**Background**
Protein laboratories often need to shrink a dilute sample before a gel, an assay or a crystal screen. They want a single-use centrifugal concentrator: the sample goes in, the spin drives water and salts through a 10 kDa ultrafilter, and the protein stays behind. It must run in rotors that they already own.

**Goals**
- Take 2 ml in a fixed-angle rotor and 3 ml in a swinging bucket.
- Offer at least 1 cm² of working filter, which protein should not cake over.
- Never spin dry. Stop by itself at no more than 10 µl in a swinging bucket and 35 µl in a fixed-angle rotor.
- Show the remaining volume from 20 µl to 2 ml, within 5%.
- Let a gel-loading tip reach the last of the concentrate. Also allow recovery of up to 100 µl by a spin upside down.
- Catch all the filtrate and let the user take it away.
- Need no more than 30 N for any step by hand.

**Constraints**
- Rotor cavities are those for 15 ml conical tubes, 17 mm across. Length at most 145 mm in any use; empty mass at most 15 g.
- Spin: 8,000 g at 25° to 45°, 4,000 g in swinging buckets, 3,000 g upside down, all measured at the device's tip, at a radius of up to 200 mm.
- Aqueous samples of pH 1 to 9, at 4 to 30 °C. Wiped or rinsed with 70% ethanol; never autoclaved.
- 500,000 a year, at a made cost below 1.50 euro each, packed.
- The maker is a plastics moulder with a small assembly line. It cannot reliably fill general walls under 1.0 mm in clear parts, though small local thin spots are possible. Filter medium has to be bought in.

# The design

Heights are in mm above the foot of the sleeve; "back" is the filter's side.

## What the spin does to the device

1. **Pressure at the filter: design for 2.5 MPa.** In a 45° rotor, 2 ml stands about 54 mm above the filter's lower edge, or 38 mm measured radially. With 8,000 g at a 200 mm tip radius, the middle of that column sees about 6,200 g: 1000 × 9.81 × 6,200 × 0.038 = 2.3 MPa. A bucket with 3 ml gives 1.7 MPa.

2. **Axial load: about 670 N.** Some 12 g of device and sample stand on the filtrate tube: 0.012 × 9.81 × 8,000 × sin 45°. Upside down at 3,000 g, 10 g gives 300 N.

## A filter that cannot run dry

3. **One upright membrane.** A flat disc across the bottom, 12 mm wide, would offer 1.1 cm². But protein would settle on it, and it stays wet to the last drop, so it runs dry. An upright window ends above the floor of the chamber, and flow stops when the level reaches its lower edge. Two facing membranes would be faster, but need a second seal and a second backing, which add cost. The window is 7 × 17.2, or 1.2 cm².

4. **Scale outward in angled rotors.** The membrane then lies on the side nearer the rotor's axis, and solids fall away from it. The price is a larger remainder, since liquid collects along the front.

5. **A groove that ends in the pocket.** The channel before the membrane is 1.1 deep at its lower edge. A groove 3.5 wide runs down its middle, 2.1 deep there and 3.5 deep at height 17.5, so it widens upward as a pipette tip does. It ends 1.9 below the window in a pocket of about 8 µl.

6. **A narrow barrel.** The bore is about 8 mm, so 1 mm of level is 50 µl, which is 5% at the 1 ml mark. A 12 mm bore would make it 113 µl. The neck opens to about 10 mm for the pipette and holds the rest of a 3 ml load.

## Holding 300 N behind a 0.2 mm membrane

7. **Heat seal, not a clamped gasket.** The membrane is sealed to the body over 0.8 all round. A clamped seal would depend on the fit of the clamp, which varies by 0.12 on the diameter (decision 9), over half the membrane's thickness.

8. **A support plate with drains.** A panel on the plate presses on the membrane. Seven drains, 0.35 wide and 0.2 deep, carry filtrate to the plate's foot and take air at the top. The plate is welded to the body along both sides.

9. **A sleeve round both.** Body and plate form one cone of 3° a side, which locks by friction in the sleeve. The nominal fit is 0.04 tight: 0.04 / 11.4 × 2,300 MPa = 8 MPa of standing hoop stress. With the cone held to +0/−0.06 and the bore to ±0.03, both by taper gauges, the fit runs from 0.07 tight to 0.05 slack. Where it is slack, the plate spans 9.3 between welds at about 26 MPa. Two beads, 0.15 high, snap into the sleeve's collar.

## Three walls inside 17 mm

10. **An oval grip for the filtrate tube.** On the sleeve's short axis the radii add up to 6.15 for the cone, 1.0 for the sleeve, 0.2 gap and 1.0 for the tube: 8.4 of the 8.5 available. A thread has no room. So the sleeve is oval, 14.9 × 14.3, in a round bore of 14.75. The long axis grips, the short axis vents, and a pinch across the short axis frees the tube. The collar stands on the tube's rim over about 42 mm², at 670 / 42 = 16 MPa.

11. **One cap for two jobs.** It closes the neck during filtration and catches the concentrate in the reverse spin, which saves a separate recovery cup and its mould. Two pads, 0.15 tight, grip the neck. Two outer ribs, 0.2 tight, grip the tube when it is put over the cap.

## One clear plastic

12. **Polycarbonate for all five mouldings.** The scales need a clear plastic, and the wedge and the spin need a tough one. Polystyrene is cheaper but too brittle for a part kept under hoop stress. Acrylic crazes more readily in ethanol. One resin also suits the weld between body and plate. Neck, tube and cap have 1.0 walls, the maker's minimum, which keeps mass and spin load down.

## Making it at 500,000 a year

- **Body:** injection moulded in a mould split along the axis, with a long core drawn from the mouth; the bore has 0.5° of draft. The back half forms the window and supports the core's slender end. The cone's front is cored to a 1.6 wall with two ribs.
- **Support plate:** injection moulded, opening square to the cone's axis. Three flutes core out the back.
- **Sleeve:** injection moulded on a tapered core, with a side slide for the ticks on front and collar. It parts at the collar's top, so the collar can spring off the steel that forms the bead pockets.
- **Filtrate tube and recovery cap:** injection moulded, gated at the tip so that no weld line runs through the grips.
- **Bought:** polyethersulfone 10 kDa membrane on a fleece, die-cut 8.6 × 18.8 × 0.2.

## Closing the filter, then the cone

1. Lay the body in a fixture, window up.
2. Lay the membrane in its rebate, skin to the sample, and heat-seal the rim.
3. Set the plate's panel in the rebate and weld ultrasonically until it bears on the membrane.
4. Press on the sleeve, with its key between the plate's middle ribs, until the collar meets the flange and the beads snap in.
5. Leak-test with air.
6. Pack with tube and cap, in a bag whose print names the ticks and prescribes a slim or gel-loading tip.

## Check against the brief

- **2 ml and 3 ml:** met; the body holds about 3.8 ml to the brim. At 25°, 2 ml climbs the outer side to 58.5 + 5.1 / tan 25° = 69 at most, and the brim is at 81.
- **Filter area:** met, 1.2 cm² in the window; between the drains, the fleece leads the filtrate across to them. Caking: to be tested.
- **Self-stop:** met in a bucket, 8 µl. In angled rotors an estimated 18 µl at 45° and 30 µl at 25°, to be tested.
- **Volume within 5%:** met at nominal sizes from the 600 µl mark up. From the 1 to the 1.5 ml mark, 10.3 mm × 49.5 mm² = 510 µl, 2% over. The marks from 100 to 400 µl are to be tested. At 20 µl, 5% is under 0.1 mm of level, while the tick is 0.35 wide and covers 0.35 × 11.5 mm² = 4 µl, so that mark misses. With no mark between 200 µl and 1 ml, 21.2 mm of level would go unread. So there are ticks at 250 µl on the sleeve, 350 on its collar, 400 on the flange, and 600 and 800 on the barrel; the levels for 300 and 500 fall on the edges of collar and flange. From the 200 µl mark up, these steps hold 2.4 × 20.9 = 50, 3.5 × 28.7 = 100, 1.6 × 30.8 = 49, 4.7 × 42.4 = 199 and 4.4 × 45.7 = 201 µl. The next, 4.6 × 47.8 = 220 µl, puts the 1 ml mark 2% over. Question for the buyer: may the scale be a rough guide from 20 to 100 µl? It has no mark between them, and at 50 µl, 5% is still only 2.5 µl / 13 mm² = 0.2 mm of level, less than a tick's width.
- **Pipette reach:** to be tested. Stout 200 µl tips are expected to stop 2 to 5 mm above the floor, so the bag's print prescribes a slim or gel-loading tip.
- **100 µl in reverse:** an estimated 110 µl at 25°, to be tested. The cap does not seal on the neck, so more than that can creep back.
- **Filtrate:** met in a bucket, but narrowly, with 3.1 ml below the sleeve for up to 3 ml. At 25° the tilted surface of 2 ml rises past the sleeve's foot on the outer side; to be tested.
- **Hand forces:** estimated at 22 N for the cap, 16 N for the tube and 6 N for the cap in the tube; to be tested.
- **17 mm cavity:** met at nominal sizes only. The tube springs to 16.75 + 0.15 + 0.04 = 16.94. At the wedge's tight limit it reaches 16.75 + 0.15 + 0.07 = 16.97; a wedge 0.12 tight would bring it to 17.02, a miss of 0.02. Scatter in the moulded tube and sleeve can use up the last 0.03, so assembled parts need a ring gauge.
- **Length:** met, 125.9 in filtration and 127.4 in reverse.
- **Mass:** met, 13 g.
- **Spin:** to be tested. The weak case is a slack wedge at full pressure: the welds carry about 10 MPa on average (300 N over 2 × 20.4 × 0.75 mm) and more at their roots, and the plate may lift slightly at the seal's lower edge. In angled rotors the upper end must also lean on the cavity's wall.
- **Media:** to be tested over pH 1 to 9 and 4 to 30 °C, above all ethanol on a sleeve at the tight limit. Polycarbonate should carry no more than about 14 MPa for long, even in air, and at the window's middle 0.07 tight reaches that: 0.07 / 11.4 × 2,300 MPa = 14 MPa. Near the cone's foot it misses, with 0.07 / 10.3 × 2,300 MPa = 16 MPa, so the sleeve's bore must be eased there by 0.01 before release. Limits of +0.03/−0.07 on the cone and ±0.05 on the bore would be easier to mould, but would allow 0.12 tight, or 24 MPa.
- **Walls:** met at 1.0, with local spots of 0.9 under the sleeve's 250 µl ticks, 0.8 under the neck's vent groove, 0.7 behind the pocket and 0.6 at the lower end of the rebate's rims; the support plate's long edges taper out to nothing. The lower flange is thick, about 4 with the ramp behind it, and relies on a wide gate to pack it.
- **Cost:** not costed. Resin, membrane, moulding, moulds, assembly and packing must be priced at 500,000 a year against the 1.50 euro before release.

design.py (build123d, millimetres) builds the pieces and their assembly, and ends with product, the parts list, where each made piece names the folder of its shop programs. Its other words: bodies: what moves as one, the first standing still; joins: how the copies of a body hold; joints: a tree, each at 0 in the pose drawn; after: joints that move first; holds_by: the pair that keeps a setting, or hand, or load; loose: taken away before the rest moves; lifted: off the floor for this move; stops: copies that meet at the end of a range; order: each copy with the way it comes from, and how far; show: about six seconds of the product at work; comes_out: pulls right out; beside: lies by the product; tube: a soft hose that may be pinched shut; yearly: how many are made in a year; spec: the ratings, loads, sizes and flows of such a product; turn: leaves its place by turning; tolerances: datums, sizes and fits that matter, by piece.

FILE: design.py
from math import atan, cos, degrees, radians, sqrt, tan

from build123d import *


draft_angle = 0.5
side_draft, face_draft = tan(radians(draft_angle)), tan(radians(2))
wall = 1.0
edge_r, lead_in = 0.3, 0.5
upright = (Align.CENTER, Align.CENTER, Align.MIN)
standing = (Align.CENTER, Align.MIN)

# Body; heights are from the foot of the sleeve
height, barrel_d = 81, 12.3
top_flange_d, top_flange_z, neck_z = 15.6, 62.1, 63.9
flange_d, flange_z, barrel_z = 16.6, 23.9, 27
flange_ease = (flange_d - barrel_d) / 2 * face_draft
bore_d, funnel_z, funnel_top = 8.2, 58.5, 63
vent_w, vent_deep = 1.4, 0.2
ramp_top = 37
ramp_y, ramp_z, throat_z = 2.8, 25.8, 24  # the floor from ramp to throat slopes at 45 degrees
window_w, window_h, window_z, window_r = 7, 17.2, 4.3, 0.8  # 1.2 cm2
window_mid = window_z + window_h / 2
groove_w, pocket_z = 3.5, 2.4  # the pipette groove ends in the 8 microlitre dead stop; angled rotors leave 18 to 30
channel_deep, low_wall, groove_t, groove_r = 1.1, 0.7, 1.4, 0.5  # front to back, at the window's lower edge
flare_z, chute_z = 17.5, 19  # groove and channel open into the bore above these
front_wall, flute_top = 1.6, 22.5  # the cone's front is cored out down to this wall

# Wedge: body and plate form one cone, whose ribs spring the sleeve
taper = tan(radians(3))
cone_d, cone_z, foot_r = 12.6, 1.4, 1.0
seat_y, shoulder_z = 0.9, 23.5  # the membrane's seat leans with the cone; its place at the window's lower edge
rib_w, rib_r = 1.1, 0.3
wedge_tight = 0.04  # on the diameter
cone_limits, bore_limits = [-0.06, 0], [-0.03, 0.03]  # on the diameter, held with taper gauges
bead_z, bead_r, bead_h, bead_angle, pocket_angle = 22.7, 0.9, 0.15, 30, 40  # two short beads snap into pockets in the collar

# Membrane: laid in a rebate, heat-sealed to the seat all round the window, and held down on it by the plate's panel
seal_w, membrane_t, membrane_r = 0.8, 0.2, 0.6
membrane_w, membrane_h = window_w + 2 * seal_w, window_h + 2 * seal_w
rebate_deep, rebate_play = 0.7, 0.1

# Support plate: its panel pilots it in the rebate, and two ridges melt into the rebate's rims until the panel bears on the membrane
plate_t, bleed_gap, plate_ribs, rib_pitch = 2.0, 0.3, 4, 2.4  # it spans from weld to weld where the wedge is slack
drains, drain_pitch, drain_w, drain_deep = 7, 1.0, 0.35, 0.2  # narrow enough for the membrane to span
ridge_w, ridge_h, weld_gap = 0.5, 0.3, 0.1  # energy directors, and the gap that their melt fills
ridge_over = 0.8  # the welds run on past both ends of the membrane

# Sleeve
collar_d, collar_z = 16.5, 21.5
oval_w = 14.9
oval_deep = 14.3
vent_angle, vent_r = 20, 7.2  # a notch under the collar vents the tube, clear of the weld line at the back
ring_d, ring_h = 8.4, 1.0  # stiffens the lower opening
key_z = 6  # top of a key between the plate's middle ribs, which keeps the scale in front of the channel

# Scales: 0.6, 0.8, 1, 1.5 and 2 ml on the barrel, 0.4 on its lower flange; 20, 100, 200 and 250 microlitres on the sleeve, 350 on its collar
body_marks, flange_marks = (29.5, 33.9, 38.5, 48.8, 58.5), (24.8,)
sleeve_marks, collar_marks = (5.4, 11.4, 17.3, 19.7), (23.2,)
tick_x, tick_l, tick_w, tick_deep = 3, 2.6, 0.35, 0.2

# Filtrate tube: sprung to 16.9 by the sleeve, it enters a 17 mm rotor cavity for 15 ml conical tubes
tube_d, tube_l, tube_cone, tube_tip_d = 16.75, 54.5, 22, 4.5

# Recovery cap: two pads spring its mouth oval on the neck; for the reverse spin two ribs grip the tube, and the band stands on its rim
cap_l, cap_cone, cap_tip_d, band_d, band_h = 29, 5, 5, 16.2, 9
cap_play, cap_tight = 0.1, 0.15  # on the diameter: at the top of the neck, and across the pads
pad_z, pad_l, pad_land, pad_angle = 3, 5, 1.2, 30
grip_d, grip_land, grip_l, grip_angle = 14.95, 7, 11, 15  # the ribs
grip_turn = 45  # from the pads, where these neither widen nor narrow the cap
cap_d = barrel_d + cap_play + 2 * (height - neck_z) * side_draft + 2 * wall
knee_r = 2

tube_aside, aside, cap_hover = 65, 35, 90
tube_swing = 90 + draft_angle
tube_mouth = Vector(-tube_aside, 0, tube_d / 2)
band_top_r = band_d / 2 - band_h * side_draft
cap_lean = atan((band_top_r - cap_d / 2 + (cap_l - cap_cone) * side_draft) / (cap_l - cap_cone - band_h))
cap_swing = 90 + degrees(cap_lean)
cap_mouth = Vector(aside, 0, (band_top_r + band_h * tan(cap_lean)) * cos(cap_lean))


def cone_r(z):
    return cone_d / 2 - (flange_z - z) * taper


def bore_r(z):
    return bore_d / 2 - (funnel_z - z) * side_draft


def flat_y(z):
    """The membrane's seat."""
    return seat_y + (z - window_z) * taper


def back_y(z):
    """The back of the throat, and of the pipette groove and the pocket below it."""
    return flat_y(z) - low_wall - (wall - low_wall) * (z - window_z) / window_h


def groove_y(z):
    """The front of the pipette groove, which widens upward as a tip does."""
    return back_y(window_z) - groove_t - (z - window_z) * taper


channel_y = seat_y - channel_deep
seat = Plane((0, flat_y(window_mid), window_mid), x_dir=(1, 0, 0), z_dir=(0, 1, -taper))  # its normal points to the plate
rim, plate_face = seat.offset(rebate_deep), seat.offset(rebate_deep + weld_gap)


def ticks(levels, floor):
    """A pair of ticks at each level of the front, sunk down to the solid floor."""
    with BuildPart() as marks:
        with BuildSketch(Plane.XZ):
            with Locations([(side * tick_x, z) for z in levels for side in (-1, 1)]):
                Rectangle(tick_l, tick_w)
        extrude(amount=flange_d / 2)
        add(floor, mode=Mode.SUBTRACT)
    return marks.part


def pair(profile, angle, turned=0):
    """Two opposite arcs of a profile that is revolved about the axis."""
    with BuildPart() as arcs:
        arc = revolve(profile.sketch, Axis.Z, angle, mode=Mode.PRIVATE)
        with PolarLocations(0, 2, start_angle=turned - angle / 2):
            add(arc)
    return arcs.part


def beads(angle):
    """The two beads on the cone's sides, or their wider pockets in the collar."""
    with BuildSketch(Plane.XZ) as bead, Locations((cone_r(bead_z) + bead_h - bead_r, bead_z)):
        Circle(bead_r)
    return pair(bead, angle)


def flutes(plane, width, places):
    """Drafted slots with round corners, which open along the plane's y and run along its normal."""
    with BuildPart() as slots:
        with BuildSketch(plane) as section:
            with Locations(places):
                Trapezoid(width, cone_d / 2, 90 + draft_angle, align=standing)
            fillet(section.vertices().group_by(Axis.Y)[0], rib_r)
        extrude(amount=flange_z, both=True)
    return slots.part


def groove():
    """The pipette groove, with the dead-stop pocket at its foot. Its flare is steep enough to drain in a 25 degree rotor."""
    with BuildPart() as room:
        with BuildSketch(Plane.YZ):
            Polygon((groove_y(pocket_z), pocket_z), (back_y(pocket_z), pocket_z), (back_y(shoulder_z), shoulder_z),
                    (-bore_r(shoulder_z), shoulder_z), (groove_y(flare_z), flare_z), align=None)
        extrude(amount=groove_w / 2, both=True)
        draft(room.faces().filter_by(Axis.X), Plane.XY.offset(window_z), -draft_angle)
        fillet(room.edges() - room.faces().sort_by(Axis.Z)[-1].edges(), groove_r)
    return room.part


def reservoir():
    """The room in the body: neck, funnel, barrel, throat, pipette groove and dead-stop pocket."""
    mouth_r = barrel_d / 2 - wall
    with BuildPart() as room:
        with BuildSketch(Plane.XZ):
            Polygon((0, pocket_z), (bore_r(pocket_z), pocket_z), (bore_d / 2, funnel_z),
                    (mouth_r - (height - funnel_top) * side_draft, funnel_top), (mouth_r, height - lead_in),
                    (mouth_r + edge_r, height), (0, height), align=None)
        revolve(axis=Axis.Z)
        with BuildSketch(Plane.YZ):  # the front wall, which slopes into the channel beside the groove
            Polygon((-bore_d, 0), (back_y(chute_z), 0), (back_y(chute_z), chute_z - back_y(chute_z) + channel_y),
                    (-bore_d, chute_z + bore_d + channel_y), align=None)
        add(extrude(amount=bore_d, both=True, mode=Mode.PRIVATE) - groove(), mode=Mode.SUBTRACT)
        with BuildSketch(Plane.YZ):  # the back wall: ramp, floor, throat and the pocket's low wall
            Polygon((back_y(0), 0), (barrel_d, 0), (barrel_d, ramp_top), (bore_r(ramp_top), ramp_top),
                    (ramp_y, ramp_z), (back_y(throat_z), throat_z), align=None)
        extrude(amount=bore_d, both=True, mode=Mode.SUBTRACT)
    return room.part


def back_room():
    """What the body's back leaves free: the plate's place, the rebate with the drains' way out at both ends, and the thin channel."""
    with BuildPart() as room:
        with BuildSketch(rim):
            Rectangle(flange_d, 2 * flange_z)
        extrude(amount=cone_d)
        with BuildSketch(seat):
            RectangleRounded(membrane_w + 2 * rebate_play, membrane_h + 2 * rebate_play, membrane_r + rebate_play)
            Rectangle(drains * drain_pitch, 2 * flange_z)
        extrude(amount=2 * rebate_deep, dir=(0, 1, 0))
        with BuildSketch(seat):
            RectangleRounded(window_w, window_h, window_r)
        extrude(amount=bore_d, dir=(0, -1, 0))
        split(bisect_by=Plane((0, channel_y, 0), z_dir=(0, 1, 0)))
        split(bisect_by=Plane((0, flat_y(shoulder_z), shoulder_z), z_dir=(0, side_draft, -1)))
    return room.part


def front_room():
    """What is cored out of the cone's front: a flat pane before the groove and a flute on each side, with two ribs between them."""
    groove_front = Plane((0, groove_y(0), 0), x_dir=(-1, 0, 0), z_dir=(0, -taper, 1))
    channel_front = Plane((0, channel_y, 0), x_dir=(-1, 0, 0), z_dir=(0, 0, 1))
    side_w = cone_d / 2
    side_x = groove_w / 2 + rib_w + side_w / 2
    with BuildPart() as room:
        add(flutes(groove_front, groove_w, [(0, front_wall)]))
        add(flutes(channel_front, side_w, [(-side_x, front_wall), (side_x, front_wall)]))
        with BuildSketch(Plane.XZ):  # they run out at 1 in 2 on a cone round the throat
            Polygon((0, 0), (cone_d, 0), (cone_d, flute_top), (cone_r(flute_top), flute_top),
                    (0, flute_top - 2 * cone_r(flute_top)), align=None)
        revolve(axis=Axis.Z, mode=Mode.INTERSECT)
    return room.part


def make_body():
    r = barrel_d / 2
    with BuildPart() as body:
        with BuildSketch(Plane.XZ) as outline:
            Polygon((0, cone_z), (cone_r(cone_z), cone_z + cone_r(cone_z) * face_draft), (cone_d / 2, flange_z),
                    (flange_d / 2, flange_z + flange_ease), (flange_d / 2, barrel_z - flange_ease), (r, barrel_z),
                    (r, top_flange_z), (top_flange_d / 2, top_flange_z + flange_ease), (top_flange_d / 2, neck_z - flange_ease),
                    (r, neck_z), (r, height), (0, height), align=None)
            fillet([v for v in outline.vertices() if v.X > 0 and v.Y > shoulder_z], edge_r)
            fillet(outline.vertices().sort_by(Axis.Y)[1], foot_r)
        revolve(axis=Axis.Z)
        add(beads(bead_angle))
        with Locations((0, r - vent_deep + r / 2, neck_z - vent_deep)):  # vents the cap, down the neck and over the flange
            Box(vent_w, r, height - top_flange_z, align=upright, mode=Mode.SUBTRACT)
        for room in (reservoir(), back_room(), front_room(), ticks(body_marks, Solid.make_cylinder(r - tick_deep, height)),
                     ticks(flange_marks, Solid.make_cylinder(flange_d / 2 - tick_deep, height))):
            add(room, mode=Mode.SUBTRACT)
    return body.part


def make_membrane():
    with BuildPart() as membrane:
        with BuildSketch():
            RectangleRounded(membrane_w, membrane_h, membrane_r)
        extrude(amount=membrane_t)
    return membrane.part


def make_support_plate():
    top, ease = shoulder_z - bleed_gap, cone_d * side_draft
    across = Plane(plate_face.origin, x_dir=(1, 0, 0), z_dir=(0, taper, 1))
    with BuildPart() as plate:
        with BuildSketch(Plane.XZ) as outline:
            Polygon((0, cone_z), (cone_r(cone_z), cone_z), (cone_r(top), top), (0, top), align=None)
            fillet(outline.vertices().group_by(Axis.Y)[0].sort_by(Axis.X)[-1], foot_r)
        revolve(axis=Axis.Z)
        with BuildSketch(Plane.YZ):  # draft on both ends
            Polygon((0, cone_z), (cone_d, cone_z + ease), (cone_d, top - ease), (0, top), align=None)
        extrude(amount=cone_d, both=True, mode=Mode.INTERSECT)
        split(bisect_by=plate_face)
        add(flutes(across, rib_pitch - rib_w, [((i - plate_ribs / 2) * rib_pitch, plate_t) for i in range(1, plate_ribs)]), mode=Mode.SUBTRACT)
        with BuildSketch(seat.offset(membrane_t)):  # the panel that backs the membrane
            RectangleRounded(membrane_w, membrane_h, membrane_r)
        extrude(amount=rebate_deep + weld_gap, dir=(0, 1, 0))
        with BuildSketch(seat.offset(membrane_t)), GridLocations(drain_pitch, 0, drains, 1):  # filtrate leaves their foot, air enters their top
            Rectangle(drain_w, 2 * membrane_h)
        extrude(amount=drain_deep, mode=Mode.SUBTRACT)
        with BuildSketch(across), GridLocations(membrane_w + 2 * rebate_play + ridge_w, 0, 2, 1):  # the ridges, as moulded
            Polygon((-ridge_w / 2, 0), (0, -ridge_h), (ridge_w / 2, 0), align=None)
        extrude(amount=membrane_h / 2 + ridge_over, both=True)
    return plate.part


def oval(inset=0):
    """The sleeve's outside below its collar; its long axis springs the round tube."""
    centre = (oval_w - oval_deep) / 2 / (2 - sqrt(2))  # of each of its four arcs, from the axis
    with BuildPart() as outside:
        with BuildSketch() as section:
            for side, mode in ((1, Mode.ADD), (-1, Mode.INTERSECT)):
                with Locations((0, side * centre)):
                    Circle(oval_deep / 2 + centre - inset, mode=mode)
            fillet(section.vertices(), oval_w / 2 - centre - inset)
        extrude(amount=collar_z)
        draft(outside.faces().filter_by(GeomType.CYLINDER), Plane.XY.offset(collar_z), -draft_angle)
    return outside.part


def make_sleeve():
    tight = wedge_tight / 2
    with BuildPart() as sleeve:
        add(oval())
        chamfer(sleeve.edges().group_by(Axis.Z)[0], lead_in)
        with BuildSketch(Plane.XZ):  # the collar bears on the tube out to its edge; its top is dished to take the body's flange
            Polygon((0, collar_z), (collar_d / 2, collar_z), (collar_d / 2, flange_z + flange_ease),
                    (cone_d / 2, flange_z), (0, flange_z), align=None)
        revolve(axis=Axis.Z)
        with BuildSketch(Plane.XZ) as bore:  # ring that drains to the middle, taper and lead-in
            Polygon((0, 0), (ring_d / 2, 0), (ring_d / 2, ring_h), (cone_r(cone_z) - tight, cone_z),
                    (cone_r(flange_z - edge_r) - tight, flange_z - edge_r), (cone_d / 2 + lead_in, flange_z + lead_in),
                    (0, flange_z + lead_in), align=None)
            fillet([v for v in bore.vertices() if abs(v.Y - cone_z) < 0.01], lead_in)
        revolve(axis=Axis.Z, mode=Mode.SUBTRACT)
        add(beads(pocket_angle), mode=Mode.SUBTRACT)
        with BuildSketch(Plane.XY.offset(ring_h / 2)), Locations((0, ring_d / 2 + rib_r)):  # the key
            RectangleRounded(rib_w, 2 * wall, rib_r, align=standing)
        extrude(amount=key_z - ring_h / 2, taper=draft_angle)
        with Locations(Rot(Z=vent_angle) * Pos(0, vent_r + wall, collar_z)):
            Box(vent_w, 2 * wall, vent_deep, align=upright, mode=Mode.SUBTRACT)
        add(ticks(sleeve_marks, oval(tick_deep)), mode=Mode.SUBTRACT)
        add(ticks(collar_marks, Solid.make_cylinder(collar_d / 2 - tick_deep, flange_z)), mode=Mode.SUBTRACT)
    return sleeve.part


def cup(d, length, cone, tip_d):
    """A drafted round shell with a conical end, mouth down."""
    knee = length - cone
    with BuildPart() as shell:
        with BuildSketch(Plane.XZ) as outline:
            Polygon((0, 0), (d / 2, 0), (d / 2 - knee * side_draft, knee), (tip_d / 2, length), (0, length), align=None)
            fillet([v for v in outline.vertices() if v.X > 0 and v.Y > 0], knee_r)
        revolve(axis=Axis.Z)
        offset(amount=-wall, openings=shell.faces().sort_by(Axis.Z)[0])
    return shell.part


def make_filtrate_tube():  # its whole rim bears the spin load, so the lead-ins are on sleeve and cap
    return cup(tube_d, tube_l, tube_cone, tube_tip_d)


def make_recovery_cap():
    in_wall, pad_r, grip_r = (cap_d - wall) / 2, (barrel_d - cap_tight) / 2, grip_d / 2
    with BuildSketch(Plane.XZ) as pad:
        Polygon((pad_r + lead_in, pad_z - pad_l / 2), (pad_r + lead_in, pad_z + pad_l / 2),
                (pad_r, pad_z + pad_land / 2), (pad_r, pad_z - pad_land / 2), align=None)
    with BuildSketch(Plane.XZ) as rib:
        Polygon((in_wall, band_h), (grip_r, band_h), (grip_r - grip_land * side_draft, band_h + grip_land),
                (in_wall, band_h + grip_l), align=None)
    with BuildPart() as cap:
        add(cup(cap_d, cap_l, cap_cone, cap_tip_d))
        with BuildSketch(Plane.XZ):
            Polygon((in_wall, 0), (band_d / 2, 0), (band_top_r, band_h), (in_wall, band_h), align=None)
        revolve(axis=Axis.Z)
        chamfer(cap.edges().group_by(Axis.Z)[0].sort_by(SortBy.LENGTH)[0], lead_in)
        add(pair(pad, pad_angle))
        add(pair(rib, grip_angle, grip_turn))
    return cap.part


if __name__ == "__main__":
    assembly = Compound(children=[
        Location((0, 0, 0)) * make_body(),  # Body-1
        Location(seat) * make_membrane(),  # Membrane-1
        Location((0, 0, 0)) * make_support_plate(),  # Support plate-1
        Location((0, 0, 0)) * make_sleeve(),  # Sleeve-1
        Location(tube_mouth, (0, -tube_swing, 0)) * make_filtrate_tube(),  # Filtrate tube-1
        Location(cap_mouth, (0, cap_swing, 0)) * make_recovery_cap(),  # Recovery cap-1
    ])

# A hand carries the cap on an arc from the bench to above the neck, then pushes it down
cap_way = Vector(0, 0, cap_hover) - cap_mouth
cap_pivot = cap_mouth + cap_way / 2 + cap_way.cross(Vector(0, 1, 0)) / (2 * tan(radians(cap_swing / 2)))
cap_off, cap_on, cap_in = height - cap_hover, neck_z - cap_hover, cap_l - band_h
# The tube is lifted and swung into line: under the sleeve, or over the cap for the reverse spin
tube_pivot = Vector(0, 0, tube_mouth.Z + tube_aside * side_draft)
tube_arm = (tube_mouth - tube_pivot).length
tube_under, tube_over = 180 - tube_swing, -tube_swing
tube_lift = cap_hover + cap_l - tube_arm - tube_pivot.Z
tube_on_cap = tube_lift + cap_on - cap_in  # swung over, its rim is on the band of the seated cap
tube_off = tube_arm - tube_pivot.Z  # swung under, its mouth is at the foot of the sleeve
tube_on = tube_off + collar_z
tube_binds = tube_off + round(collar_z - (oval_w - tube_d + 2 * wall) / (2 * side_draft))  # the sleeve slides in freely this far
top_rcf = 8000  # in rotors of 25 to 45 degrees; 4000 in swinging buckets, and 3000 inverted
spin_bar = 25  # rating at the membrane, which covers a full barrel in either kind of rotor
gauged = {"at": [0, 0, window_mid], "d": 2 * cone_r(window_mid)}  # the wedge, at the middle of the window
tube_fit, cap_fit, rib_fit = ["Filtrate tube-1", "Sleeve-1"], ["Recovery cap-1", "Body-1"], ["Recovery cap-1", "Filtrate tube-1"]
on_tube = {"joint": "tube.slide", "grip": "Filtrate tube-1", "at": [-tube_aside - 4, -tube_d / 2, tube_mouth.Z], "hold": "Body-1", "by": [tube_fit], "source": "worked"}
on_cap = {"joint": "cap.slide", "grip": "Recovery cap-1", "at": [aside + 10, -cap_d / 2, cap_mouth.Z], "hold": "Body-1", "by": [cap_fit], "source": "worked"}
on_barrel = {"grip": "Body-1", "at": [0, 0, (barrel_z + top_flange_z) / 2], "by": ["weight"], "source": "worked"}

product = {
    "name": "Centrifugal protein concentrator, 2 ml, 10 kDa",
    "yearly": 500000,
    "pieces": {
        "Body": {"folder": "body", "material": "PC", "finish": "clear"},
        "Membrane": {"bought": "PES ultrafiltration membrane 10 kDa on a fleece, die-cut 8.6 x 18.8 x 0.2", "material": "PES", "finish": "white plastic", "grams": 0.02},
        "Support plate": {"folder": "support_plate", "material": "PC", "finish": "clear"},
        "Sleeve": {"folder": "sleeve", "material": "PC", "finish": "clear"},
        "Filtrate tube": {"folder": "filtrate_tube", "material": "PC", "finish": "clear"},
        "Recovery cap": {"folder": "recovery_cap", "material": "PC", "finish": "clear"},
    },
    "bodies": {"concentrator": ["Body-1", "Membrane-1", "Support plate-1", "Sleeve-1"], "tube": ["Filtrate tube-1"], "cap": ["Recovery cap-1"]},
    # The membrane is heat-sealed and the plate welded ultrasonically; the press is a taper, with beads that snap in behind the collar's lip
    "joins": [["Membrane-1", "Body-1", "weld"], ["Support plate-1", "Body-1", "weld"], ["Body-1", "Sleeve-1", "press"]],
    "tolerances": {"Body": {"features": [{**gauged, "size": cone_limits}]}, "Support plate": {"features": [{**gauged, "size": cone_limits}]},
                   "Sleeve": {"features": [{**gauged, "d": gauged["d"] - wedge_tight, "size": bore_limits}]}},
    # Only the slides are guided: each turn is the way a hand brings the free piece into line
    # The cap's slide has a seat at each end: its mouth on the upper flange, and its band on the rim of the tube held over it
    "joints": [
        {"name": "tube", "type": "turn-slide", "on": "concentrator", "moves": "tube", "at": list(tube_pivot), "axis": [0, 0, 1], "about": [0, -1, 0],
         "range": {"turn": [tube_over, tube_under], "slide": [tube_on_cap, tube_on]}, "after": {"tube.slide": tube_lift, "tube.turn": tube_under},
         "comes_out": True, "lifted": True, "holds_by": tube_fit},
        {"name": "cap", "type": "turn-slide", "on": "concentrator", "moves": "cap", "at": list(cap_pivot), "axis": [0, 0, 1], "about": [0, -1, 0],
         "range": {"turn": [0, cap_swing], "slide": [cap_on, cap_in]}, "after": {"cap.turn": cap_swing, "tube.slide": tube_lift, "tube.turn": tube_over},
         "loose": True, "holds_by": cap_fit},
    ],
    "stops": [{"joint": "tube.slide", "at": tube_on, "between": tube_fit}, {"joint": "cap.slide", "at": cap_on, "between": cap_fit},
              {"joint": "cap.slide", "at": cap_in, "between": rib_fit}],
    "beside": ["Filtrate tube-1", "Recovery cap-1"],
    "order": [
        {"put": ["Body-1"]},
        {"put": ["Membrane-1"], "from": [0, 1, 0], "travel": 15},
        {"put": ["Support plate-1"], "from": [0, 1, 0], "travel": 25},
        {"put": ["Sleeve-1"], "from": [0, 0, -1], "travel": 30},
        {"put": ["Filtrate tube-1"], "from": [0, 0, 1], "travel": 90},
        {"put": ["Recovery cap-1"], "from": [0, 0, 1], "travel": 90},
    ],
    "show": [
        {"move": {"cap.turn": cap_swing}, "seconds": 1.5},
        {"move": {"cap.slide": cap_on}, "seconds": 1.2},
        {"move": {"tube.slide": tube_lift}, "seconds": 0.6},
        {"move": {"tube.turn": tube_under}, "seconds": 0.9},
        {"move": {"tube.slide": tube_on}, "seconds": 1.8},
    ],
    "spec": {
        "wetted": ["Body-1", "Membrane-1", "Support plate-1", "Sleeve-1", "Filtrate tube-1", "Recovery cap-1"],
        "meets": ["water", "ethanol"], "range_c": [4, 30], "rcf": top_rcf, "grams": 13,
        "mates": [],
        "loads": [{"in": "Body-1", "bar": spin_bar},
                  {"on": "Support plate-1", "newtons": spin_bar / 10 * window_w * window_h, "way": [0, 1, 0], "at": list(seat.offset(membrane_t).origin)}],
        "flows": [{"of": "water", "bar": spin_bar, "in": [0, 0, height - 2], "out": [0, channel_y, window_mid]},  # sample, to the membrane
                  {"of": "water", "in": list(seat.offset(membrane_t + drain_deep / 2).origin), "out": [0, 2, ring_h / 2]}],  # filtrate, from behind it
        "acts": [
            {"act": "lift", "mate": "bench", **on_barrel, "curve": [[0, 0.1], [60, 0.1]]},
            {"act": "push filtrate tube on", **on_tube, "from": tube_binds, "to": tube_on, "curve": [[tube_binds, 0], [tube_off + 17, 7], [tube_on, 16]]},
            {"act": "push cap on", **on_cap, "from": cap_off, "to": cap_on, "curve": [[cap_off, 0], [cap_off - 2, 0], [cap_off - 3, 22], [cap_off - 5, 18], [cap_on, 18]]},
            {"act": "tube into hole of the rotor, scale outward", "mate": "tube 15 hole", **on_barrel, "curve": [[0, -0.15], [100, -0.15]]},
            {"act": "tube from hole of the rotor", "mate": "tube 15 hole", **on_barrel, "curve": [[0, 0.15], [100, 0.15]]},
            {"act": "pull off the push cap", **on_cap, "from": cap_on, "to": cap_off, "curve": [[cap_on, 19], [cap_off - 4, 18], [cap_off - 2, 0], [cap_off, 0]]},
            {"act": "pinch filtrate tube and pull it off", **on_tube, "from": tube_on, "to": tube_off, "curve": [[tube_on, 15], [tube_off + 17, 7], [tube_binds, 0], [tube_off, 0]]},
            {"act": "invert, and push the cap into the tube", "joint": "cap.slide", "from": 0, "to": cap_in,
             "grip": "Recovery cap-1", "at": [aside + band_h / 3, 0, cap_mouth.Z], "hold": "Filtrate tube-1", "source": "worked",
             "by": [rib_fit], "curve": [[0, 0], [cap_in - grip_land - 0.3, 0], [cap_in - grip_land, 2], [cap_in, 6]]},
        ],
    },
}
